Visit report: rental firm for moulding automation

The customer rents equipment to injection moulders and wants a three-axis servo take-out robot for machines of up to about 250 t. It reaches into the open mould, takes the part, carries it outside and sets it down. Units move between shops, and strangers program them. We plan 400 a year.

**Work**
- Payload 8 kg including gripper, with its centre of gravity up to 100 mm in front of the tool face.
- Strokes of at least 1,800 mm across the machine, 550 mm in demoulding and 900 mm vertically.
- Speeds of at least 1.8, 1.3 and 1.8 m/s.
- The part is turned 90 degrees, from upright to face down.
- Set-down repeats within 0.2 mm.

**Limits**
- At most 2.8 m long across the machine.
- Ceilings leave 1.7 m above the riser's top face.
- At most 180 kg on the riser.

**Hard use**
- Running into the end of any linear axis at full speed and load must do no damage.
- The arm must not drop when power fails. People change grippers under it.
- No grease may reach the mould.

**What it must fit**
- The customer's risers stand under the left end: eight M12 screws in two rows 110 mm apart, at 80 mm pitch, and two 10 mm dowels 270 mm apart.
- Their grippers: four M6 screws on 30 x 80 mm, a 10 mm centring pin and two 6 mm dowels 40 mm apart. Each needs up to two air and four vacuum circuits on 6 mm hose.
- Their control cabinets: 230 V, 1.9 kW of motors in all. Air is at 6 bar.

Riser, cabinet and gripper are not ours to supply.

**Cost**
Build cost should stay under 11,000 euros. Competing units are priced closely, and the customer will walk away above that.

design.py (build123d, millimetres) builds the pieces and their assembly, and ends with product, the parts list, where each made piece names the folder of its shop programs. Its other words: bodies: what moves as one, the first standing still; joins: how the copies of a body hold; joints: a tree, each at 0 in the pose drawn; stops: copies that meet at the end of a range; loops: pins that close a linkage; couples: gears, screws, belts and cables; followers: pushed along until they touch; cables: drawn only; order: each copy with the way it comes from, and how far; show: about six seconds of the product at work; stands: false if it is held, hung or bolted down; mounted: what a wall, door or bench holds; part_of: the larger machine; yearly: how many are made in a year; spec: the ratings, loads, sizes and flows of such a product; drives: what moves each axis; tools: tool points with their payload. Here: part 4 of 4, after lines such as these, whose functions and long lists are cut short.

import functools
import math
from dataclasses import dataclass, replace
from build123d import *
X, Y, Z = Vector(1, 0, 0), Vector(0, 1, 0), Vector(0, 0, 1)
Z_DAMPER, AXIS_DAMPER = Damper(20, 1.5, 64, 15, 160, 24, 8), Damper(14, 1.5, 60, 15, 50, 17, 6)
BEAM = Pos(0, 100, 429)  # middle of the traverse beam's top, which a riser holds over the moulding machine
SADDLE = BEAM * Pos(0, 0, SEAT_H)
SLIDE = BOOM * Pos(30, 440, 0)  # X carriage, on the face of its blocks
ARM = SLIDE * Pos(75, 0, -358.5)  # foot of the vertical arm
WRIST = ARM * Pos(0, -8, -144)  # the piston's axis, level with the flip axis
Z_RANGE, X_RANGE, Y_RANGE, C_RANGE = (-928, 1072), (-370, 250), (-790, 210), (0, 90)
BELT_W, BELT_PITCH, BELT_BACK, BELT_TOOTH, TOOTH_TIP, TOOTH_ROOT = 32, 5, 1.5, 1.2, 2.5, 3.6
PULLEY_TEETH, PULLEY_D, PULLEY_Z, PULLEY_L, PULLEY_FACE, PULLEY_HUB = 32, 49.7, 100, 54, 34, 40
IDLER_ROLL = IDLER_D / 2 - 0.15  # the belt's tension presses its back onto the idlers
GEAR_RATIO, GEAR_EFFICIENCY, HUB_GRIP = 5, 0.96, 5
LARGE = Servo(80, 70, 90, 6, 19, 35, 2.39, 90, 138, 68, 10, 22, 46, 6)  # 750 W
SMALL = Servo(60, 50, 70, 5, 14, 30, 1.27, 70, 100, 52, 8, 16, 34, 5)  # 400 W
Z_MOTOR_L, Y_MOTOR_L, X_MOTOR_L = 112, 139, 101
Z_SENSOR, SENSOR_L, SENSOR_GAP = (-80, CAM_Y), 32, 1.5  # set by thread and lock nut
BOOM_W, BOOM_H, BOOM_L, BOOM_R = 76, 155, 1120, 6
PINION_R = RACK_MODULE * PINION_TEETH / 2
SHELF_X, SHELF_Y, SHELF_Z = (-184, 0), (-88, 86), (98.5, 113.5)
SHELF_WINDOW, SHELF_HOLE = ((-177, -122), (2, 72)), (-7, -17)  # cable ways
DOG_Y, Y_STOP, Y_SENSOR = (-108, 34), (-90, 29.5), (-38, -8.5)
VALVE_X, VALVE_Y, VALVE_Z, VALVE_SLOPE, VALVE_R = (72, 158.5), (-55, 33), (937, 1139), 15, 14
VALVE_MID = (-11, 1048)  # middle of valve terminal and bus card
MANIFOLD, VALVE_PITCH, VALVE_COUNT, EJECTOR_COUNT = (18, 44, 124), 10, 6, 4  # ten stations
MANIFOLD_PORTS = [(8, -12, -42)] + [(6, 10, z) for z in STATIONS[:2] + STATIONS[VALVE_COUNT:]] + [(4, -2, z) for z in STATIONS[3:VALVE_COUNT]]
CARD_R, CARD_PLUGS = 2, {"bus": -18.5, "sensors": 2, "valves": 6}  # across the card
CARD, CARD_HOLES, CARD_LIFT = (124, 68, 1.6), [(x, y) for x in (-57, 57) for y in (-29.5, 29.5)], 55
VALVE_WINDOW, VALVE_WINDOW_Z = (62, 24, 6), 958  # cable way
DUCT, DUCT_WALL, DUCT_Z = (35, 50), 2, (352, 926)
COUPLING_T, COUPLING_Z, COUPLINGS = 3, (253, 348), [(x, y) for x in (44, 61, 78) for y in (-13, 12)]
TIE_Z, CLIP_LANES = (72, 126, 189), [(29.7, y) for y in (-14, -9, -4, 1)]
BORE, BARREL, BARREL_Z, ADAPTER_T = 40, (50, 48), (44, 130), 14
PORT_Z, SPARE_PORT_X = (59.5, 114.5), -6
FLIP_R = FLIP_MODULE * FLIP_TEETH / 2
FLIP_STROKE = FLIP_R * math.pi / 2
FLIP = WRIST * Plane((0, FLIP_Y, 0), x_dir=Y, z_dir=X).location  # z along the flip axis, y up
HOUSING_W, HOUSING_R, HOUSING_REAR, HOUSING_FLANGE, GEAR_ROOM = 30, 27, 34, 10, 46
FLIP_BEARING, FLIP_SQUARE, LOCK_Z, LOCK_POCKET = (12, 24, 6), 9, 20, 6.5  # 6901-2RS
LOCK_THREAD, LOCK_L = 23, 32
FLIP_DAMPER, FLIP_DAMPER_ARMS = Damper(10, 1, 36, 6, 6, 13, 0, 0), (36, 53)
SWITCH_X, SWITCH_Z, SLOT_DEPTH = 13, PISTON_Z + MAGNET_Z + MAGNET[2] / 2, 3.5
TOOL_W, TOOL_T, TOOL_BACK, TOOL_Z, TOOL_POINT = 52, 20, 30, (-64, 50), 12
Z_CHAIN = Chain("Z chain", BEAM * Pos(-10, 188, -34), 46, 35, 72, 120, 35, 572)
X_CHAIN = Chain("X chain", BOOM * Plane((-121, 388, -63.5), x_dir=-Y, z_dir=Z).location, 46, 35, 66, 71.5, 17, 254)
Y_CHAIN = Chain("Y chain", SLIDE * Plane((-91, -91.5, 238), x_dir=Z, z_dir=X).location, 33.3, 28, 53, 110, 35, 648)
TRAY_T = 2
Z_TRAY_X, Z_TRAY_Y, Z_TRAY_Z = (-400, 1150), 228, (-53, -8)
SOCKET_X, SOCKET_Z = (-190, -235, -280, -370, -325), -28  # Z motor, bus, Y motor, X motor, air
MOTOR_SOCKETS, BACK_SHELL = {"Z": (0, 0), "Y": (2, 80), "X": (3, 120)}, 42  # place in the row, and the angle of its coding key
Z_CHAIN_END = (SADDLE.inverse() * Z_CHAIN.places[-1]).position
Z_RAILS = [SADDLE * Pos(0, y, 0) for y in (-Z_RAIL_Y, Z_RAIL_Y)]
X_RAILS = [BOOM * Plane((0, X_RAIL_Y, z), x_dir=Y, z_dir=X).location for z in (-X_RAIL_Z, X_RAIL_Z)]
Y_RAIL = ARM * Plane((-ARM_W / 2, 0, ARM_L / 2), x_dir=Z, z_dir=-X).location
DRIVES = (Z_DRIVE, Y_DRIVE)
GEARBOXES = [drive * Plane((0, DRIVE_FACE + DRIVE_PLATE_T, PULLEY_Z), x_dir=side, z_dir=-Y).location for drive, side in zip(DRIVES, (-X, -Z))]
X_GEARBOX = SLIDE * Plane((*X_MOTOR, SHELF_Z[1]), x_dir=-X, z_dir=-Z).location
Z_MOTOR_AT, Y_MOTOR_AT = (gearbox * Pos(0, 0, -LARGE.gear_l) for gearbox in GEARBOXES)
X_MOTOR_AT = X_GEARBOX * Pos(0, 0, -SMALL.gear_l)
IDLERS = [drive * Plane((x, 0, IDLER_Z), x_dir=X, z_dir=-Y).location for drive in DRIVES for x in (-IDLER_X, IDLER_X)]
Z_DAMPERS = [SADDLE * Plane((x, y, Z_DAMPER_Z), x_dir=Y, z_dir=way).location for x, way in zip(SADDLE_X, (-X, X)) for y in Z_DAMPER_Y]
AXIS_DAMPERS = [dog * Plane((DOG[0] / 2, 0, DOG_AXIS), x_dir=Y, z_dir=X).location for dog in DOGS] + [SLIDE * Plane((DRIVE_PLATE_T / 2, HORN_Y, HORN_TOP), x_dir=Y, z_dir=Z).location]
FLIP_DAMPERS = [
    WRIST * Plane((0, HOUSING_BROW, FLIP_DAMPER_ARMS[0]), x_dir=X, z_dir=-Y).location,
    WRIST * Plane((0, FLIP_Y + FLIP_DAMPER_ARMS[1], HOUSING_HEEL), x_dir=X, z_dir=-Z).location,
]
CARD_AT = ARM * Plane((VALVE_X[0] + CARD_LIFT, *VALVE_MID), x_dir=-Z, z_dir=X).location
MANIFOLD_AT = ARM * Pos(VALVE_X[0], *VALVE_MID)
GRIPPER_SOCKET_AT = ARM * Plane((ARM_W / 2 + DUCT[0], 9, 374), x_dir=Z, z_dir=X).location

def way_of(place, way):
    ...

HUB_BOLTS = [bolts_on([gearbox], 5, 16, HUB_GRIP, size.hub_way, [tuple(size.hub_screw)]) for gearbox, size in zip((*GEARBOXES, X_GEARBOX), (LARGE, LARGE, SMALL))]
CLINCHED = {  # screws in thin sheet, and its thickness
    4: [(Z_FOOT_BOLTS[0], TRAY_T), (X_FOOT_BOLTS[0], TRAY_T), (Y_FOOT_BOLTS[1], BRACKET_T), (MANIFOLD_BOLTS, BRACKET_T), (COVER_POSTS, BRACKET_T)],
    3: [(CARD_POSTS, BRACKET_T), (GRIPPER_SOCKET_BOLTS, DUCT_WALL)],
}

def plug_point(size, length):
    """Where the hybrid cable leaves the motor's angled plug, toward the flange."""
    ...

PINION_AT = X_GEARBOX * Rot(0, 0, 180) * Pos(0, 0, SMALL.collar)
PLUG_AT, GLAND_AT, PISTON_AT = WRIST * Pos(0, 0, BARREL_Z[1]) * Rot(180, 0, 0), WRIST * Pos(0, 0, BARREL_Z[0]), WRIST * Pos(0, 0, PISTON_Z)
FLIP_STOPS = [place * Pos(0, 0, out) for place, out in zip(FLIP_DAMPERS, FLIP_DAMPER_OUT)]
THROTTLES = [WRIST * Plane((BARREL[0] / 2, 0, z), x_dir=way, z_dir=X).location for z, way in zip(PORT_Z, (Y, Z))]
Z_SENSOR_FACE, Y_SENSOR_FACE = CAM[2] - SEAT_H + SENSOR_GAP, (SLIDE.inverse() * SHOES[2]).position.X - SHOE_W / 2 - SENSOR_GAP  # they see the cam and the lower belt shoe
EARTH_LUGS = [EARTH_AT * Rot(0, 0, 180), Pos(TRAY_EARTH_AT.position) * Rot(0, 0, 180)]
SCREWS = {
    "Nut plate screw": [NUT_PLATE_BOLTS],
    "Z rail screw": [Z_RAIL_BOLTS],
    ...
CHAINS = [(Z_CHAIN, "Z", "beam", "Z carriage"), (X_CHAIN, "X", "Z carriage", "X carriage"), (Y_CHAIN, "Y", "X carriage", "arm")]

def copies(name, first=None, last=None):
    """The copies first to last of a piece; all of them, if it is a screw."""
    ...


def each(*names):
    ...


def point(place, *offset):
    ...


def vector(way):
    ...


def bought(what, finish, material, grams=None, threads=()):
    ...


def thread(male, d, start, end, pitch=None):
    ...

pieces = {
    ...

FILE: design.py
    "Cylinder switch": bought("magnetic cylinder switch 24 V PNP", "#d8d8de plastic", "PA6-GF30", 5, [thread(False, 3, (0, -3, 0), (0, SLOT_DEPTH - 0.3, 0))]),
    "Switch screw": {"bought": "ISO4026 M3x6"},
    "Wrist lock": bought("spring-applied locking bolt, air released, M10 x 1", "steel", "stainless steel 304", 35, [thread(True, 10, (0, 0, 0), (0, 0, -LOCK_THREAD), 1)]),
}


def link_name(chain, k):
    return f"{chain.name} end-1" if k == 0 else f"{chain.name} end-2" if k == chain.links - 1 else f"{chain.name} link-{k}"


def link_body(chain, k):
    _, _, base, mover = next(entry for entry in CHAINS if entry[0] is chain)
    return base if k == 0 else mover if k == chain.links - 1 else f"{chain.name} {k}"


def loose_links(chain):
    return range(1, chain.links - 1)


def fast_links(body):
    return [link_name(chain, k) for chain, *_ in CHAINS for k in range(chain.links) if link_body(chain, k) == body]


def belt_drive_case(number):
    """What stands still in belt drive 1 (Z) or 2 (Y)."""
    axis, two, four = "ZY"[number - 1], (2 * number - 1, 2 * number), (4 * number - 3, 4 * number)
    fixed = copies("Belt gearbox", number) + each(f"{axis} motor", f"{axis} encoder", f"{axis} belt bight") + copies("Gearbox screw", *four) + copies("Motor screw", *four)
    fixed += copies("Drive bridge", number) + copies("Bridge screw", *two) + copies("Pulley outer ring", number)
    return fixed + copies("Idler pin", *two) + copies("Pin screw", *two) + copies("Circlip", *two) + copies("Gearbox plug", number) + copies("Idler inner ring", *four)


bodies = {
    "beam": ["Z beam-1"],
    "Z carriage": each("Z carriage", "Z block screw", "Z motor mount", "Mount screw", "Chain hanger", "Hanger screw", "Hood", "Hood screw")
    + each("X beam", "X beam screw", "X beam dowel", "X beam diamond pin", "Nose cap", "Nose screw", "X rail screw", "Rack", "Rack screw", "X tray", "X tray screw")
    + copies("Z guide block", 1, 4) + copies("X rail", 1, 2) + copies("Buffer", 1, 2) + copies("Stop block", 1, 2) + copies("Stop screw", 1, 4)
    + copies("Z shock absorber", 1, 4) + copies("Z absorber nut", 1, 4) + copies("Block pin", 1, 2) + copies("Cover sleeve", 1, 4)
    + copies("Proximity switch", 1) + copies("Switch nut", 1) + copies("Chain screw", 3, 6) + copies("Clinch nut", 3, 4) + belt_drive_case(1) + fast_links("Z carriage"),
    "X carriage": each("X carriage", "X block screw", "Y block screw", "Shelf", "Shelf screw", "Shelf dowel", "Shelf diamond pin", "X gearbox", "X gearbox screw")
    + each("X motor", "X encoder", "X motor screw", "Y drive cover", "Y cover screw", "Chain guide", "Guide screw", "Junction plate", "Junction screw")
    + each("Terminal block", "Terminal screw", "Junction lid", "Lid screw", "Long chain screw") + copies("X guide block", 1, 4) + copies("Y guide block", 1, 2)
    + copies("Shock absorber", 1, 4) + copies("Absorber nut", 1, 4) + copies("Block pin", 3, 6) + copies("Cover sleeve", 5, 7)
    + copies("Damper block", 1, 3) + each("Damper block screw") + copies("Proximity switch", 2) + copies("Switch nut", 2) + copies("Gearbox plug", 3)
    + each("Guide post", "Post screw", "Grommet") + belt_drive_case(2) + fast_links("X carriage"),
    "arm": each("Arm", "Y rail", "Y rail screw", "Arm cap", "Arm cap screw", "Belt anchor", "Anchor screw", "Y belt", "Y tension screw", "Upper shoe screw")
    + each("Valve bracket", "Valve bracket screw", "Manifold", "Manifold screw", "Bus card", "Card screw", "Valve cover", "Valve cover screw")
    + each("Hose duct", "Duct screw", "Gripper socket", "Gripper socket screw", "Coupling bracket", "Coupling bracket screw", "Clip screw")
    + each("Wrist adapter", "Barrel", "Barrel plug", "Rod gland", "Rod seal", "Wrist housing", "Tie screw", "Wrist lock", "Bearing lid")
    + each("Rod bush", "Barrel screw", "Barrel dowel", "Barrel diamond pin", "Wrist dowel", "Wrist diamond pin", "Port plug", "Anchor dowel", "Anchor diamond pin", "Valve cover top", "Valve cover floor")
    + copies("Flip damper", 1, 2) + copies("Flip damper nut", 1, 2) + copies("Lid set screw", 1, 2)
    + copies("Belt shoe", 3, 4) + copies("Belt clamp", 3, 4) + copies("Clamp screw", 9, 16) + copies("Buffer", 3, 4) + copies("Valve", 1, VALVE_COUNT)
    + copies("Ejector", 1, EJECTOR_COUNT) + copies("Card post", 1, 4) + copies("Cover post", 1, 2) + copies("Hose coupling", 1, 6) + copies("Coupling nut", 1, 6)
    + copies("Hose clip", 1, 3) + copies("Bore seal", 1, 2) + copies("Throttle", 1, 2) + copies("Cylinder switch", 1, 2) + copies("Switch screw", 1, 2)
    + copies("Flip outer ring", 1, 2) + copies("Chain screw", 7, 8) + copies("Clinch nut", 5, 10) + copies("Small clinch nut", 1, 6) + each("Edge guard") + fast_links("arm"),

    "tool flange": each("Tool plate", "Tool plate screw", "Flip pinion", "Cheek screw")
    + copies("Cheek", 1, 2) + copies("Cheek washer", 1, 2) + copies("Flip inner ring", 1, 2),
    "piston": each("Piston", "Guide band", "Magnet", "Rack rod", "Sealing washer", "Piston screw") + copies("Bore seal", 3),
    **{f"plunger {k}": copies("Flip damper plunger", k) for k in (1, 2)},
    "X pinion": each("Pinion", "Set screw", "X gearbox output"),
    "X rotor": each("X rotor", "X gearbox input") + copies("Hub screw", 3),
    **{f"{axis} pulley": [f"{name}-{k}" for name in ("Pulley", "Pulley journal", "Pulley inner ring", "Pulley screw", "Belt gearbox output")] for k, axis in enumerate("ZY", 1)},
    **{f"{axis} rotor": [f"{axis} rotor-1", f"Belt gearbox input-{k}", f"Hub screw-{k}"] for k, axis in enumerate("ZY", 1)},
    **{f"idler {k}": copies("Idler", k) + copies("Idler outer ring", 2 * k - 1, 2 * k) for k in range(1, 5)},
    **{link_body(chain, k): [link_name(chain, k)] for chain, *_ in CHAINS for k in loose_links(chain)},
}

joins = [
    *[[f"Beam end-{k}", "Z beam-1", "weld"] for k in (1, 2)],  # MIG fillet all round
    *[[f"Rail seat-{k}", "Z beam-1", "weld"] for k in (1, 2)],  # MIG stitches along both edges; the beam is then stress-relieved and straightened
    *[[f"Valve cover {end}-1", "Valve cover-1", "weld"] for end in ("top", "floor")],  # TIG tacks from the inside
    *[[pin, "Z carriage-1" if k < 2 else "X carriage-1", "press"] for k, pin in enumerate(copies("Block pin"))],
    *[[dowel, "Belt anchor-1", "press"] for dowel in each("Anchor dowel", "Anchor diamond pin")],
    *[[dowel, "Wrist adapter-1", "press"] for dowel in copies("Barrel dowel", 2) + each("Barrel diamond pin", "Wrist dowel", "Wrist diamond pin")],
    *[[f"Pulley inner ring-{k}", f"Pulley journal-{k}", "press"] for k in (1, 2)],
    *[[f"Hole plug-{k}", "Z beam-1", "snap"] for k in range(1, 5)],
    *[[dowel, "X beam-1", "press"] for dowel in each("X beam dowel", "X beam diamond pin")],
    *[[dowel, "Shelf-1", "press"] for dowel in each("Shelf dowel", "Shelf diamond pin")],
    *[[f"Idler outer ring-{k}", f"Idler-{(k + 1) // 2}", "press"] for k in range(1, 9)],
    *[[f"Clinch nut-{k}", sheet, "press"] for k, sheet in enumerate(["Z tray-1"] * 2 + ["X tray-1"] * 2 + ["Valve bracket-1"] * 6, 1)],
    *[[f"Small clinch nut-{k}", sheet, "press"] for k, sheet in enumerate(["Valve bracket-1"] * 4 + ["Hose duct-1"] * 2, 1)],
    *[[f"Circlip-{k}", f"Idler pin-{k}", "snap"] for k in range(1, 5)],
    *[[f"{axis} belt-1", f"Belt clamp-{k}", "clamp"] for k, axis in enumerate("ZZYY", 1)],
    *[[f"Gearbox plug-{k}", case, "press"] for k, case in enumerate(("Belt gearbox-1", "Belt gearbox-2", "X gearbox-1"), 1)],
    ["Z rotor-1", "Belt gearbox input-1", "clamp"], ["Y rotor-1", "Belt gearbox input-2", "clamp"], ["X rotor-1", "X gearbox input-1", "clamp"],
    ["Bearing lid-1", "Wrist housing-1", "press"], ["Flip outer ring-1", "Wrist housing-1", "press"], ["Rod bush-1", "Wrist housing-1", "press"],
    ["Barrel dowel-1", "Wrist housing-1", "press"], ["Magnet-1", "Piston-1", "glue"],
]


def joint(name, kind, on, moves, place, way, span=None):
    return {"name": name, "type": kind, "on": on, "moves": moves, "at": point(place), "axis": vector(way), **({"range": list(span)} if span else {})}


def chain_bends(chain, travel=0.0):
    headings = chain.headings(travel)
    return {k: headings[k] - headings[k - 1] for k in loose_links(chain)}


def chain_joints(chain):
    span = lambda k: (-7, chain.swing + 7) if k > 1 else (-1, max(chain.swing + 7, 30))
    return [
        {**joint(f"{chain.name} {k}", "hinge", link_body(chain, k - 1), link_body(chain, k), chain.places[k], way_of(chain.frame, -Y), [round(end - bend, 1) for end in span(k)]), "limp": True}
        for k, bend in chain_bends(chain).items()
    ]


CARRIERS = {"Z": "Z carriage", "Y": "X carriage"}
joints = [
    joint("Z", "slide", "beam", "Z carriage", Z_RAILS[0] * Pos(0, 0, 10), X, Z_RANGE),
    joint("X", "slide", "Z carriage", "X carriage", X_RAILS[0] * Pos(0, 0, 10), -Y, X_RANGE),
    joint("Y", "slide", "X carriage", "arm", Y_RAIL * Pos(-280, 0, 10), Z, Y_RANGE),
    joint("C", "hinge", "arm", "tool flange", FLIP, X, C_RANGE),
    joint("piston", "slide", "arm", "piston", PISTON_AT, Z, (0, round(FLIP_STROKE, 2))),
    *[joint(f"plunger {k + 1}", "slide", "arm", f"plunger {k + 1}", place, way_of(place, Z), (-k * FLIP_DAMPER.stroke, (1 - k) * FLIP_DAMPER.stroke)) for k, place in enumerate(FLIP_STOPS)],
    joint("X pinion", "hinge", "X carriage", "X pinion", X_GEARBOX, Z),
    joint("X rotor", "hinge", "X carriage", "X rotor", X_MOTOR_AT, Z),
    *[
        joint(f"{axis} {part}", "hinge", CARRIERS[axis], f"{axis} {part}", place, way_of(drive, Y))
        for axis, drive, gearbox, motor in zip("ZY", DRIVES, GEARBOXES, (Z_MOTOR_AT, Y_MOTOR_AT))
        for part, place in (("pulley", gearbox), ("rotor", motor))
    ],
    *[joint(f"idler {k + 1}", "hinge", CARRIERS["ZZYY"[k]], f"idler {k + 1}", place, way_of(place, -Z)) for k, place in enumerate(IDLERS)],
    *[hinge for chain, *_ in CHAINS for hinge in chain_joints(chain)],
]
loops = [{"between": [link_body(chain, chain.links - 2), mover], "at": point(chain.places[-1]), "axis": vector(way_of(chain.frame, Y))} for chain, _, _, mover in CHAINS]

IDLER_TURN, PULLEY_TURN = math.degrees(1 / IDLER_ROLL), 360 / (PULLEY_TEETH * BELT_PITCH)  # degrees for each mm
# The pulley's teeth drive the axis through the open belt, and the idlers only roll on its back
couples = [
    *[{"follows": f"{axis} pulley", "drive": axis, "ratio": PULLEY_TURN, "between": [f"Pulley-{k}", f"{axis} belt-1"], "belt": f"{axis} belt bight-1"} for k, axis in enumerate("ZY", 1)],
    *[{"follows": f"idler {k}", "drive": axis, "ratio": round(-IDLER_TURN, 4), "between": [f"Idler-{k}", f"{axis} belt-1"], "friction": True} for k, axis in enumerate("ZZYY", 1)],
    *[
        {"follows": f"{axis} rotor", "drive": f"{axis} pulley", "ratio": GEAR_RATIO, "between": [f"Belt gearbox input-{k}", f"Belt gearbox output-{k}"], "unit": True}
        for k, axis in enumerate("ZY", 1)
    ],
    {"follows": "X pinion", "drive": "X", "ratio": round(math.degrees(1 / PINION_R), 4), "between": ["Pinion-1", "Rack-1"]},
    {"follows": "X rotor", "drive": "X pinion", "ratio": GEAR_RATIO, "between": ["X gearbox input-1", "X gearbox output-1"], "unit": True},
    {"follows": "piston", "drive": "C", "ratio": round(FLIP_STROKE / 90, 5), "between": ["Rack rod-1", "Flip pinion-1"]},
]

stops = [{"joint": "C", "at": end, "between": ["Tool plate-1", f"Flip damper-{k}"]} for k, end in enumerate(C_RANGE, 1)]
followers = [{"joint": f"plunger {k}", "between": [f"Flip damper plunger-{k}", "Tool plate-1"], "toward": 1} for k in (1, 2)]

AIR_BAR, BUSH_FRICTION = 6, 0.1
BELT_LIMIT = 950  # set in the amplifiers, so that no belt goes slack on its short side
BELT_FORCE = round(LARGE.torque * GEAR_RATIO * GEAR_EFFICIENCY * math.radians(PULLEY_TURN) * 1000, -1)
RACK_FORCE = round(SMALL.torque * GEAR_RATIO * GEAR_EFFICIENCY / PINION_R * 1000 - 5, -1)
FLIP_TORQUE = round(0.9 * AIR_BAR / 10 * math.pi / 4 * BORE**2 * FLIP_R / 1000 / (1 + BUSH_FRICTION * math.tan(math.radians(20))), 1)  # lifting, less the friction of seals and bush
drives = [
    {"joint": "Z", "by": ["Z motor-1", "Z rotor-1"], "rated": BELT_FORCE, "peak": BELT_LIMIT, "speed": 2000},
    {"joint": "X", "by": ["X motor-1", "X rotor-1"], "rated": RACK_FORCE, "peak": 3 * RACK_FORCE, "speed": 1500},
    {"joint": "Y", "by": ["Y motor-1", "Y rotor-1"], "rated": BELT_FORCE, "peak": BELT_LIMIT, "speed": 2000, "brake": True},
    {"joint": "C", "by": ["Barrel-1", "Piston-1"], "rated": FLIP_TORQUE, "peak": FLIP_TORQUE, "speed": 180},
]

# Supply and wiring. The controller, the three servo amplifiers and the stop circuit stand in a cabinet of their own; the cables end at the base's sockets.
# - Motor power: 230 V from the amplifiers. Z and Y take 4.2 A (held to 8.9 A), X 2.6 A (7.8 A peak). One 10.5 mm chain cable a motor (least radius 5 d) carries 4 x 0.75 mm2
#   with earth, the absolute encoder's pair and the brake's pair; the Y amplifier's brake output gives 24 V 0.5 A. Each motor's socket has its own coding; the bus socket is smaller.
# - Stop: category 1 to EN 60204-1, in two channels. The amplifiers brake into their resistor, X at peak torque, Z and Y at their limit of 950 N (from full speed Z in 172 mm, X in 55, Y in 75); after 0.3 s the
#   safety relay takes their torque off, drops the Y brake, and opens the exhaust valve at the air supply, so that the wrist is vented and its lock is sprung. The ejectors'
#   non-return valves keep the part. Without mains, break contacts short each motor through its dynamic braking resistors, which are sized to keep Z and Y within the same limit. The same stop trips if the encoders show an axis
#   too fast to halt before its limit; beyond it two shock absorbers take the full speed on Z, but those on X and Y are still too small for it.
# - Protection: the mains and 24 V fuses are in the cabinet, and the card has its own. The earth cores bond each motor with its carriage. The cabinet's own earth lead is bolted
#   to the beam's earth screw, and a strap runs from there to a bare spot of the tray. The arm carries 24 V only.
# - Control: 24 V 3 A from the cabinet, with CAN and the hard-wired "arm up" switch on Y, in the bus cable by way of the terminal block; the hard-wired "outside the mould" switch on Z has its own lead from the bus socket.
# - Bus card: makes 5 V 0.1 A and 3.3 V. It drives the ten coils (24 V 42 mA each) and reads the four vacuum sensors through the terminal's lead, the wrist's two
#   switches through their lead, and six gripper inputs through the gripper socket's lead.
# - The chains' end links have combs to which each line is tied.
# - Air: 6 bar to the manifold; two gripper and four vacuum circuits to the couplings, and a valve each for the wrist's two throttles and its lock.


def run(body, frame, *stations):
    """Points (x, y, z, direction) of a cable's way."""
    return [[body, point(frame, x, y, z), vector(way_of(frame, Vector(way)).normalized())] for x, y, z, way in stations]


def through(chain, lane):
    links = [station for k, place in enumerate(chain.places) for station in run(link_body(chain, k), place, (chain.pitch / 2, lane, 0, X))]
    return links + run(link_body(chain, chain.links - 1), chain.places[-1], (chain.pitch + 8, lane, 0, X))


def from_socket(number, lane):
    """From a socket's back toward the beam, along the tray past the sockets nearer the chain, and over into its lane."""
    x, (_, middle, z) = SOCKET_X[number], (BEAM.inverse() * Z_CHAIN.frame).position
    mouth, y = Z_TRAY_Y + TRAY_T - (12 if number == 4 else BACK_SHELL), middle + lane - 55
    return run("beam", BEAM, (x, mouth, SOCKET_Z, -Y), (x + 34, y, z, X), (SOCKET_X[0] + 42, y, z, X), (-40, middle + lane, z, X)) + through(Z_CHAIN, lane)


def to_shelf(x, lane):
    """From the Z chain's end through the hood, down into the X tray, through the X chain and up the shelf's window."""
    hood = run("Z carriage", SADDLE, (x, 120, Z_CHAIN_END.Z, -Y), (x, -105, 70, -Y)) + run("Z carriage", X_CHAIN.frame, (-340, lane, -13, X), (-130, lane, -13, X))
    return hood + through(X_CHAIN, lane) + run("X carriage", SLIDE, (lane - 151, 43, SHELF_Z[1], Z))


def into_plug(body, motor, size, length):
    return run(body, motor, (*plug_point(size, length), -Z))


def down_duct(port, x, y):
    _, across, z = MANIFOLD_PORTS[port]
    return run("arm", MANIFOLD_AT, (-6, across, z, -X), (x - VALVE_X[0], y - VALVE_MID[0], z - 26, -Z)) + run("arm", ARM, (x, y, DUCT_Z[1], -Z))


def past_clips(lane):
    x, y = CLIP_LANES[lane]
    return run("arm", ARM, (x, y - 10, 780, -Z), (x + 1, y, DUCT_Z[0], -Z), (x + 1, y, COUPLING_Z[0], -Z), *[(x, y, z, -Z) for z in (TIE_Z[2], TIE_Z[0] - 4)])


def from_card(lane, x):
    """From a plug at the card's lower edge through the bracket's window."""
    y = VALVE_MID[0] + lane
    return run("arm", CARD_AT, (CARD[0] / 2, lane, 5, X)) + run("arm", ARM, (108, y, VALVE_WINDOW_Z, -X), (x, y, VALVE_WINDOW_Z, -X))


def cable(d, finish, *runs):
    return {"d": d, "finish": finish, "through": [station for part in runs for station in part]}


def backward(stations):
    return [[body, spot, vector(-Vector(way))] for body, spot, way in stations[::-1]]


POWER, SIGNAL, HOSE, EARTH, POWER_D = "#2a2a2e rubber", "#3a3b40 rubber", "#1c1d22 plastic", "#9bbf30 plastic", 10.5
cables = [
    cable(4, EARTH, run("beam", EARTH_LUGS[0], (20, 0, 4.5, X)), run("beam", BEAM, (Z_TRAY_X[0] - 72, 117, -38, Y)), run("beam", EARTH_LUGS[1], (60, 0, 4.5, -X), (20, 0, 4.5, -X))),
    cable(POWER_D, POWER, from_socket(0, 23.5), run("Z carriage", SADDLE, (-160, 204, 158, -Z), (-104, 152, 100, X)), into_plug("Z carriage", Z_MOTOR_AT, LARGE, Z_MOTOR_L)),
    cable(POWER_D, POWER, from_socket(3, -23.5), to_shelf(-192, 20), into_plug("X carriage", X_MOTOR_AT, SMALL, X_MOTOR_L)),
    cable(POWER_D, POWER, from_socket(2, -2), to_shelf(-212, -1), run("X carriage", SLIDE, (-149, 3, 153.5, -Y), (-147, -27, 153.5, -Y)), into_plug("X carriage", Y_MOTOR_AT, LARGE, Y_MOTOR_L)),
    cable(7, SIGNAL, from_socket(1, 8), to_shelf(-221.5, -19), run("X carriage", SLIDE, (-175, 43, 220, Z))),
    cable(4, SIGNAL, from_socket(1, 15), run("Z carriage", SADDLE, (-132, 170, 190, -Y), (-102, 95, 190, -Y), (-102, 40, 190, -Y), (*Z_SENSOR, 90, -Z), (*Z_SENSOR, Z_SENSOR_FACE + SENSOR_L, -Z))),
    cable(
        4, SIGNAL, run("X carriage", SLIDE, (Y_SENSOR_FACE - SENSOR_L, *Y_SENSOR, -X), (-23.5, -34, 4, Z), (-14, -20, 24, (0.3, 0.3, 1)), (-7, -17, 44, Z), (*SHELF_HOLE, SHELF_Z[1], Z)),
        run("X carriage", SLIDE, (-24, -17, 132, -X), (-122, -14, 132, -X), (-139, -13, 154, Z), (-160, -10, 176, -X), (-175, -6, 192, Z), (-175, -5, 220, Z)),
    ),
    cable(
        7, SIGNAL, run("X carriage", SLIDE, (-180, -17, 220, -Z), (-180, -17, 203, -Z), (-158, -17, 181, X), (-112, -34, 186, (1, -1, 0.2)), (-91, -86, 228, Z)), through(Y_CHAIN, -5.5),
        run("arm", ARM, (52, -86, 1000, -Z), (42, -58, 958, Y)), backward(from_card(CARD_PLUGS["bus"], 68)),
    ),
    cable(
        8, HOSE, from_socket(4, -13), to_shelf(-202, 9.5), run("X carriage", SLIDE, (-132, 0, 160, (0.3, -1, 0)), (-92, -56, 172, (0.5, -1, 0.4)), (-82, -77, 218, Z)), through(Y_CHAIN, -14.5),
        run("arm", ARM, (38, -52, 1012, (-0.3, 1, -0.4))), run("arm", MANIFOLD_AT, (-6, *MANIFOLD_PORTS[0][1:], X)),
    ),
    cable(5, SIGNAL, run("arm", CARD_AT, (-CARD[0] / 2, CARD_PLUGS["valves"], 4, -X)), run("arm", ARM, (106, -5, 1128, -X), (81, -5, VALVE_MID[1] + MANIFOLD[2] / 2, -Z))),
    cable(5, SIGNAL, from_card(CARD_PLUGS["sensors"] + 4, 70), run("arm", ARM, (54.5, -3, 938, -Z), (54.5, 13, 860, -Z), (44, 10, 392, -Z)), run("arm", GRIPPER_SOCKET_AT, (0, 0, 0, Z))),
    cable(
        4, SIGNAL, from_card(CARD_PLUGS["sensors"] - 8, 68), run("arm", ARM, (54, -19, 940, -Z), (52, -24, 890, -Z)), past_clips(0),
        run("arm", WRIST, (30, -20, 156, -Z), (22, -29, 134, (-1, 0, -1)), (SWITCH_X, -26, SWITCH_Z + FLIP_STROKE + 5, -Z)),
    ),
    cable(4, SIGNAL, run("arm", WRIST, *[(SWITCH_X, -26, SWITCH_Z + z, -Z) for z in (FLIP_STROKE - 5, 5)])),
    *[
        cable(6, HOSE, down_duct(port, x, y), run("arm", ARM, (x + 5, y - 8, DUCT_Z[0], -Z), (*coupling, COUPLING_Z[0] + 20, -Z)))
        for port, (x, y), coupling in zip(range(1, 7), [(x, y) for y in (-1, 6) for x in (48, 41, 34)], [COUPLINGS[k] for k in (4, 2, 0, 5, 3, 1)])
    ],
    cable(4, HOSE, down_duct(7, 48, -13), past_clips(1), run("arm", WRIST, (BARREL[0] / 2 + 8, 0, PORT_Z[1] + 16, -Z))),
    cable(4, HOSE, down_duct(8, 42, -13), past_clips(2), run("arm", WRIST, (30, 14, 140, (0, 0.3, -1)), (31, 31, 76, -Z), (BARREL[0] / 2 + 8, 16, PORT_Z[0], -Y))),
    cable(4, HOSE, down_duct(9, 36, -13), past_clips(3), run("arm", WRIST, (29.7, 30, 140, (0, 0.5, -1)), (14, 62, 88, (-0.5, 0.5, -1)), (0, 82, 38, -Z), (0, HOUSING_REAR + LOCK_L, LOCK_Z, -Y))),
]
# The air's way from each throttle into its chamber of the wrist cylinder; hoses and the bought valve terminal carry it up to there
flows = [{"of": "air", "bar": AIR_BAR, "in": point(throttle, 8, 0, 8), "out": point(WRIST, BORE / 2 - 4, 0, z), "bore": 1.5} for throttle, z in zip(THROTTLES, PORT_Z)]


def put(what, way, travel):
    return {"put": [what] if isinstance(what, str) else what, "from": vector(way), "travel": travel}


def screw(name, first=None, last=None):
    """The step that drives these screws; they all look the same way."""
    sets = [bolts for bolts in SCREWS[name] for _ in bolts.spots]
    bolts = sets[(first or 1) - 1]
    return put(copies(name, first, last), way_of(bolts.frame, bolts.way), bolts.length + 12)


def locating_steps(name, number=1):
    """Presses in a dowel, and the diamond pin that goes with it."""
    dowel = screw(f"{name} dowel", number)
    return [dowel, {**dowel, "put": copies(f"{name} diamond pin")}]


def group(name, *steps):
    return {"group": name, "steps": [{"put": steps[0]}, *steps[1:]]}


def hub_steps(number):
    way = HUB_BOLTS[number - 1].way
    return [put(f"Hub screw-{number}", way, 55), put(f"Gearbox plug-{number}", way, 8)]


def belt_drive_steps(number):
    axis, out, four = "ZY"[number - 1], way_of(GEARBOXES[number - 1], Z), (4 * number - 3, 4 * number)
    steps = [put(copies("Idler pin", 2 * number - 1, 2 * number), out, 12), screw("Pin screw", 2 * number - 1, 2 * number)]
    steps += [put([f"Belt gearbox{part}-{number}" for part in ("", " input", " output")], -out, 70), screw("Gearbox screw", *four)]
    for k in (2 * number - 1, 2 * number):
        rings = [[f"Idler {ring} ring-{n}" for ring in ("inner", "outer")] for n in (2 * k - 1, 2 * k)]
        steps += [group(f"idler {k}", copies("Idler", k), put(rings[0], -out, 12), put(rings[1], out, 12)), put(f"@idler {k}", out, 45), put(f"Circlip-{k}", out, 6)]
    steps += [group(f"journal {number}", copies("Pulley journal", number), put([f"Pulley {ring} ring-{number}" for ring in ("inner", "outer")], out, 15))]
    steps += [put(f"Pulley-{number}", out, 45), put(f"@journal {number}", out, 25), screw("Pulley screw", number)]
    steps += [put(f"Drive bridge-{number}", out, 20), screw("Bridge screw", 2 * number - 1, 2 * number)]
    return steps + [put(each(f"{axis} motor", f"{axis} encoder", f"{axis} rotor"), -out, 40), screw("Motor screw", *four), *hub_steps(number)]


def belt_steps(number):
    axis, up, ends = "ZY"[number - 1], way_of(DRIVES[number - 1], Z), (2 * number - 1, 2 * number)
    tension = [screw("Z tension screw", 1, 2), screw("Z tension screw", 3, 4)] if axis == "Z" else [screw("Y tension screw"), screw("Upper shoe screw")]
    belt = [{"put": [f"{axis} belt{part}-1"], "in_place": "threaded"} for part in ("", " bight")]
    return [put(copies("Belt shoe", *ends), up, 50), *belt, put(copies("Belt clamp", *ends), up, 40), screw("Clamp screw", 8 * number - 7, 8 * number), *tension]


def clinch_steps(name, d, first, last):
    """Presses in these nuts, two at a time."""
    sets = [bolts for bolts, _ in CLINCHED[d] for _ in bolts.spots]
    return [put(copies(name, k, k + 1), way_of(sets[k - 1].frame, -sets[k - 1].way), 5) for k in range(first, last, 2)]


def damper_steps(name, nut, number, place, size):
    out = way_of(place, Z)
    return [put(f"{name}-{number}", out, size.body + 2), put(f"{nut}-{number}", out, size.reach + 2)]


def chain_steps(chain, fixed, moving):
    ends = [put(link_name(chain, k), way_of(chain.places[k], Z), 20) for k in (0, chain.links - 1)]
    return [ends[0], fixed, ends[1], moving, *[{"put": [link_name(chain, k)], "in_place": "threaded"} for k in range(1, chain.links - 1)]]


order = [
    {"put": ["Z beam-1"]}, put(copies("Rail seat", 1, 2), Z, 10), put("Nut plate-1", -X, 460), screw("Nut plate screw"), put("Beam end-1", -X, 10), put("Beam end-2", X, 10),
    put(copies("Hole plug", 1, 2), -Y, 15), put(copies("Hole plug", 3, 4), Y, 15), put(copies("Z rail", 1, 2), Z, 30), screw("Z rail screw"), put("Switch cam-1", Z, 30), screw("Cam screw"),
    group("Z tray", ["Z tray-1"], *clinch_steps("Clinch nut", 4, 1, 2)), put("@Z tray", Y, 30), screw("Z tray screw"),
    put(each("Z socket", "Y socket", "X socket", "Bus socket", "Air inlet"), Y, 50), put(copies("Socket nut", 1, 3) + copies("Inlet nut", 1, 2), -Y, 45),
    put("Serrated washer-1", Y, 5), put("Earth lug-1", Y, 5), screw("Earth screw", 1), put("Serrated washer-2", Z, 5), put("Earth lug-2", Z, 5), screw("Earth screw", 2), put("Earth nut-1", -Z, 10),
    group(
        "Z carriage", ["Z carriage-1"], screw("Block pin", 1, 2), put(copies("Z guide block", 1, 4), -Z, 20), screw("Z block screw"),
        group("Z drive", ["Z motor mount-1"], *belt_drive_steps(1)), put("@Z drive", Z, 50), screw("Mount screw"),
        group(
            "X beam", ["X beam-1"], *locating_steps("X beam"), put(copies("X rail", 1, 2), X, 20), screw("X rail screw"), put("Rack-1", Z, 20), screw("Rack screw"),
            put("Stop block-2", X, 30), screw("Stop screw", 3, 4), put("Buffer-2", -Y, 15),
            group("X tray", ["X tray-1"], *clinch_steps("Clinch nut", 4, 3, 4)), put("@X tray", -X, 20), screw("X tray screw"),
        ),
        put("@X beam", Z, 30), put(copies("X beam screw"), Z, BOOM_H + 25),
        *[step for k, place in enumerate(Z_DAMPERS, 1) for step in damper_steps("Z shock absorber", "Z absorber nut", k, place, Z_DAMPER)],
        put("Proximity switch-1", -Z, 20), put("Switch nut-1", -Z, 25), put("Chain hanger-1", Y, 20), screw("Hanger screw"),
    ),
    put("@Z carriage", X, 1500), put(copies("Z stop", 1, 2), Z, 30), screw("Z stop screw"), *belt_steps(1),
    group(
        "X carriage", ["X carriage-1"], screw("Block pin", 3, 4), screw("Block pin", 5, 6),
        put(copies("Y guide block", 1, 2), X, 20), screw("Y block screw"), put(copies("X guide block", 1, 4), -X, 20), screw("X block screw"),
        put(copies("Damper block", 1, 2), -X, 20), screw("Damper block screw", 1, 4), put("Damper block-3", X, 20), screw("Damper block screw", 5, 6),
        *[step for k, place in enumerate(AXIS_DAMPERS, 1) for step in damper_steps("Shock absorber", "Absorber nut", k, place, AXIS_DAMPER)],
        put("Proximity switch-2", -X, 45), put("Switch nut-2", -X, 15),
        group("shelf", ["Shelf-1"], *locating_steps("Shelf")), put("@shelf", -X, 20), screw("Shelf screw"), *belt_drive_steps(2),
        put("Guide post-1", Z, 20), screw("Post screw"), put("Chain guide-1", X, 20), screw("Guide screw"),
        group("junction", ["Junction plate-1"], put("Grommet-1", X, 10), put("Terminal block-1", -X, 20), screw("Terminal screw")), put("@junction", Z, 20), screw("Junction screw"),
    ),
    put("@X carriage", -Y, 560), put("Stop block-1", X, 30), screw("Stop screw", 1, 2), put("Buffer-1", Y, 15), put("Nose cap-1", -Y, 10), screw("Nose screw"),
    group("X drive", each("X gearbox", "X gearbox input", "X gearbox output"), put("Pinion-1", -Z, 30), put("Set screw-1", way_of(PINION_AT, Y), 10)),
    put("@X drive", Z, 45), screw("X gearbox screw"), put(each("X motor", "X encoder", "X rotor"), Z, 40), screw("X motor screw"), *hub_steps(3),
    group(
        "arm", ["Arm-1"], put("Y rail-1", -X, 20), screw("Y rail screw"), put("Arm cap-1", Z, 10), screw("Arm cap screw"), put("Buffer-4", -Z, 15),
        group("valve bracket", ["Valve bracket-1"], *clinch_steps("Clinch nut", 4, 5, 10), *clinch_steps("Small clinch nut", 3, 1, 4), put("Edge guard-1", X, 10)),
        put("@valve bracket", Y, 20), screw("Valve bracket screw"), put(["Manifold-1", *copies("Valve", 1, VALVE_COUNT), *copies("Ejector", 1, EJECTOR_COUNT)], X, 20), screw("Manifold screw"),
        put(copies("Card post", 1, 4) + copies("Cover post", 1, 2), X, 10), put("Bus card-1", X, 40), screw("Card screw"),
        group("duct", ["Hose duct-1"], *[{"put": [nut], "path": [[-4, 0, 0], [0, 0, -50]]} for nut in copies("Small clinch nut", 5, 6)[::-1]]), put("@duct", X, 20), screw("Duct screw"),
        put("Gripper socket-1", X, 10), screw("Gripper socket screw"), put("Coupling bracket-1", X, 20), screw("Coupling bracket screw"),
        put(copies("Hose coupling", 1, 6), -Z, 25), put(copies("Coupling nut", 1, 6), Z, 25), put(copies("Hose clip", 1, 3), X, 10), screw("Clip screw"),
    ),
    put("@arm", Z, 620), group("anchor", ["Belt anchor-1"], *locating_steps("Anchor")), put("@anchor", -Y, 20), screw("Anchor screw"), put("Buffer-3", Z, 15), *belt_steps(2),
    group(
        "wrist", ["Wrist housing-1"], put("Rod bush-1", Z, 90), screw("Barrel dowel", 1),
        group(
            "cylinder", ["Barrel-1"],
            group(  # the gland goes on over the rod's smooth end, so that the teeth don't cut its seal
                "piston", ["Rack rod-1"], group("gland", ["Rod gland-1"], put("Bore seal-2", Z, 20), put("Rod seal-1", Z, 20)), put("@gland", Z, 30),
                put("Piston-1", Z, 10), put("Sealing washer-1", Z, 12), screw("Piston screw"), put("Magnet-1", Z, 6), put("Bore seal-3", Z, 20),
                {"put": ["Guide band-1"], "in_place": "opened"},
            ),
            put("@piston", -Z, 45),
            group("plug", ["Barrel plug-1"], put("Bore seal-1", -Z, 20)), put("@plug", Z, 25),
            put(copies("Throttle", 1, 2), X, 10), put("Port plug-1", -Y, 10), put(copies("Cylinder switch", 1, 2), Z, 70), put(copies("Switch screw", 1, 2), -Y, 10),
        ),
        put("@cylinder", Z, 95), screw("Barrel screw", 1, 2), put("Wrist lock-1", Y, 30), put(["Flip inner ring-1", "Flip outer ring-1"], X, 45),
        *[put([f"Flip damper-{k}", f"Flip damper plunger-{k}"], way_of(place, Z), 35) for k, place in enumerate(FLIP_DAMPERS, 1)],
        *[put(f"Flip damper nut-{k}", way_of(place, Z), 20) for k, place in enumerate(FLIP_DAMPERS, 1)], put("Flip pinion-1", X, 55),
        group("bearing lid", ["Bearing lid-1"], put(["Flip inner ring-2", "Flip outer ring-2"], -X, 10)), put("@bearing lid", X, 25), put(copies("Lid set screw", 1, 2), X, 10),
        group("adapter", ["Wrist adapter-1"], *locating_steps("Barrel", 2), *locating_steps("Wrist")), put("@adapter", Z, 10), screw("Barrel screw", 3, 4),
    ),
    put("@wrist", -Z, 20), screw("Tie screw"), put("Cheek-1", -X, 15), put("Cheek-2", X, 15), put("Cheek washer-1", -X, 5), put("Cheek washer-2", X, 5),
    screw("Cheek screw", 1), screw("Cheek screw", 2), put("Tool plate-1", -Y, 10), screw("Tool plate screw"),
    *chain_steps(Z_CHAIN, screw("Chain screw", 1, 2), screw("Chain screw", 3, 4)), *chain_steps(X_CHAIN, screw("Chain screw", 5, 6), screw("Long chain screw", 1, 2)),
    *chain_steps(Y_CHAIN, screw("Long chain screw", 3, 4), screw("Chain screw", 7, 8)),
    put("Junction lid-1", -X, 30), screw("Lid screw", 1, 2), screw("Lid screw", 3, 4), put("Y drive cover-1", X, 80), put(copies("Cover sleeve", 5, 6), Z, 8), screw("Y cover screw", 1, 2),
    put("Cover sleeve-7", -Z, 8), screw("Y cover screw", 3),
    group("valve cover", ["Valve cover-1"], put("Valve cover top-1", Z, 10), put("Valve cover floor-1", -Z, 30)), put("@valve cover", X, 90), screw("Valve cover screw"),
    put("Hood-1", Z, 260), put(copies("Cover sleeve", 1, 2), -X, 8), screw("Hood screw", 1, 2), put(copies("Cover sleeve", 3, 4), X, 8), screw("Hood screw", 3, 4),
]

# One take-out cycle: up, over the mould, down, forward to the part, back with the ejector, up, out, flip, set down, up, home.
# It traverses only while the "arm up" switch sees the belt shoe.
ARM_UP = 190
CYCLE = [
    ({"Y": ARM_UP}, 0.3), ({"Z": -650}, 0.6), ({"Y": -760}, 0.8), ({"X": 200}, 0.3), ({"X": -160}, 0.4), ({"Y": ARM_UP}, 0.8),
    ({"Z": 750, "X": 0, "C": 90}, 1.2), ({"Y": -500}, 0.6), ({"Y": ARM_UP, "C": 0}, 0.8), ({"Z": 0}, 0.6), ({"Y": 0}, 0.3),
]


def cycle_steps():
    pose, steps, bent = dict.fromkeys("ZXYC", 0), [], {}
    eased = lambda share: math.acos(1 - 2 * share) / math.pi
    for goal, seconds in CYCLE:
        start, count = dict(pose), math.ceil(max(abs(goal[axis] - pose[axis]) for axis in goal) / 36)
        for step in range(1, count + 1):
            move = {axis: round(start[axis] + (goal[axis] - start[axis]) * step / count, 2) for axis in goal}
            pose.update(move)
            for chain, axis, _, _ in CHAINS:
                drawn, now = chain_bends(chain), chain_bends(chain, pose[axis])
                angles = {f"{chain.name} {k}": round(now[k] - drawn[k], 3) for k in loose_links(chain)[1:-1]}
                move.update({name: angle for name, angle in angles.items() if bent.get(name) != angle})
                bent.update(angles)
            steps.append({"move": move, "seconds": round(seconds * (eased(step / count) - eased((step - 1) / count)), 3), "steady": True})
    return steps


product = {
    "name": "Three-axis servo take-out robot, 8 kg",
    "yearly": 400,
    "pieces": pieces,
    "bodies": bodies,
    "joins": joins,
    "joints": joints,
    "loops": loops,
    "couples": couples,
    "stops": stops,
    "followers": followers,
    "drives": drives,
    "tools": [{"on": "Tool plate-1", "at": point(FLIP, -TOOL_BACK - TOOL_T, 0, 0), "payload_kg": 8}],
    "cables": cables,
    "order": order,
    "show": cycle_steps(),
    "stands": False,
    "mounted": ["Z beam-1"],
    "part_of": "injection moulding machine",
    "spec": {"grams": 145000, "volts": 230, "watts": 1900, "loads": [{"in": "Barrel-1", "bar": AIR_BAR}], "flows": flows},
}
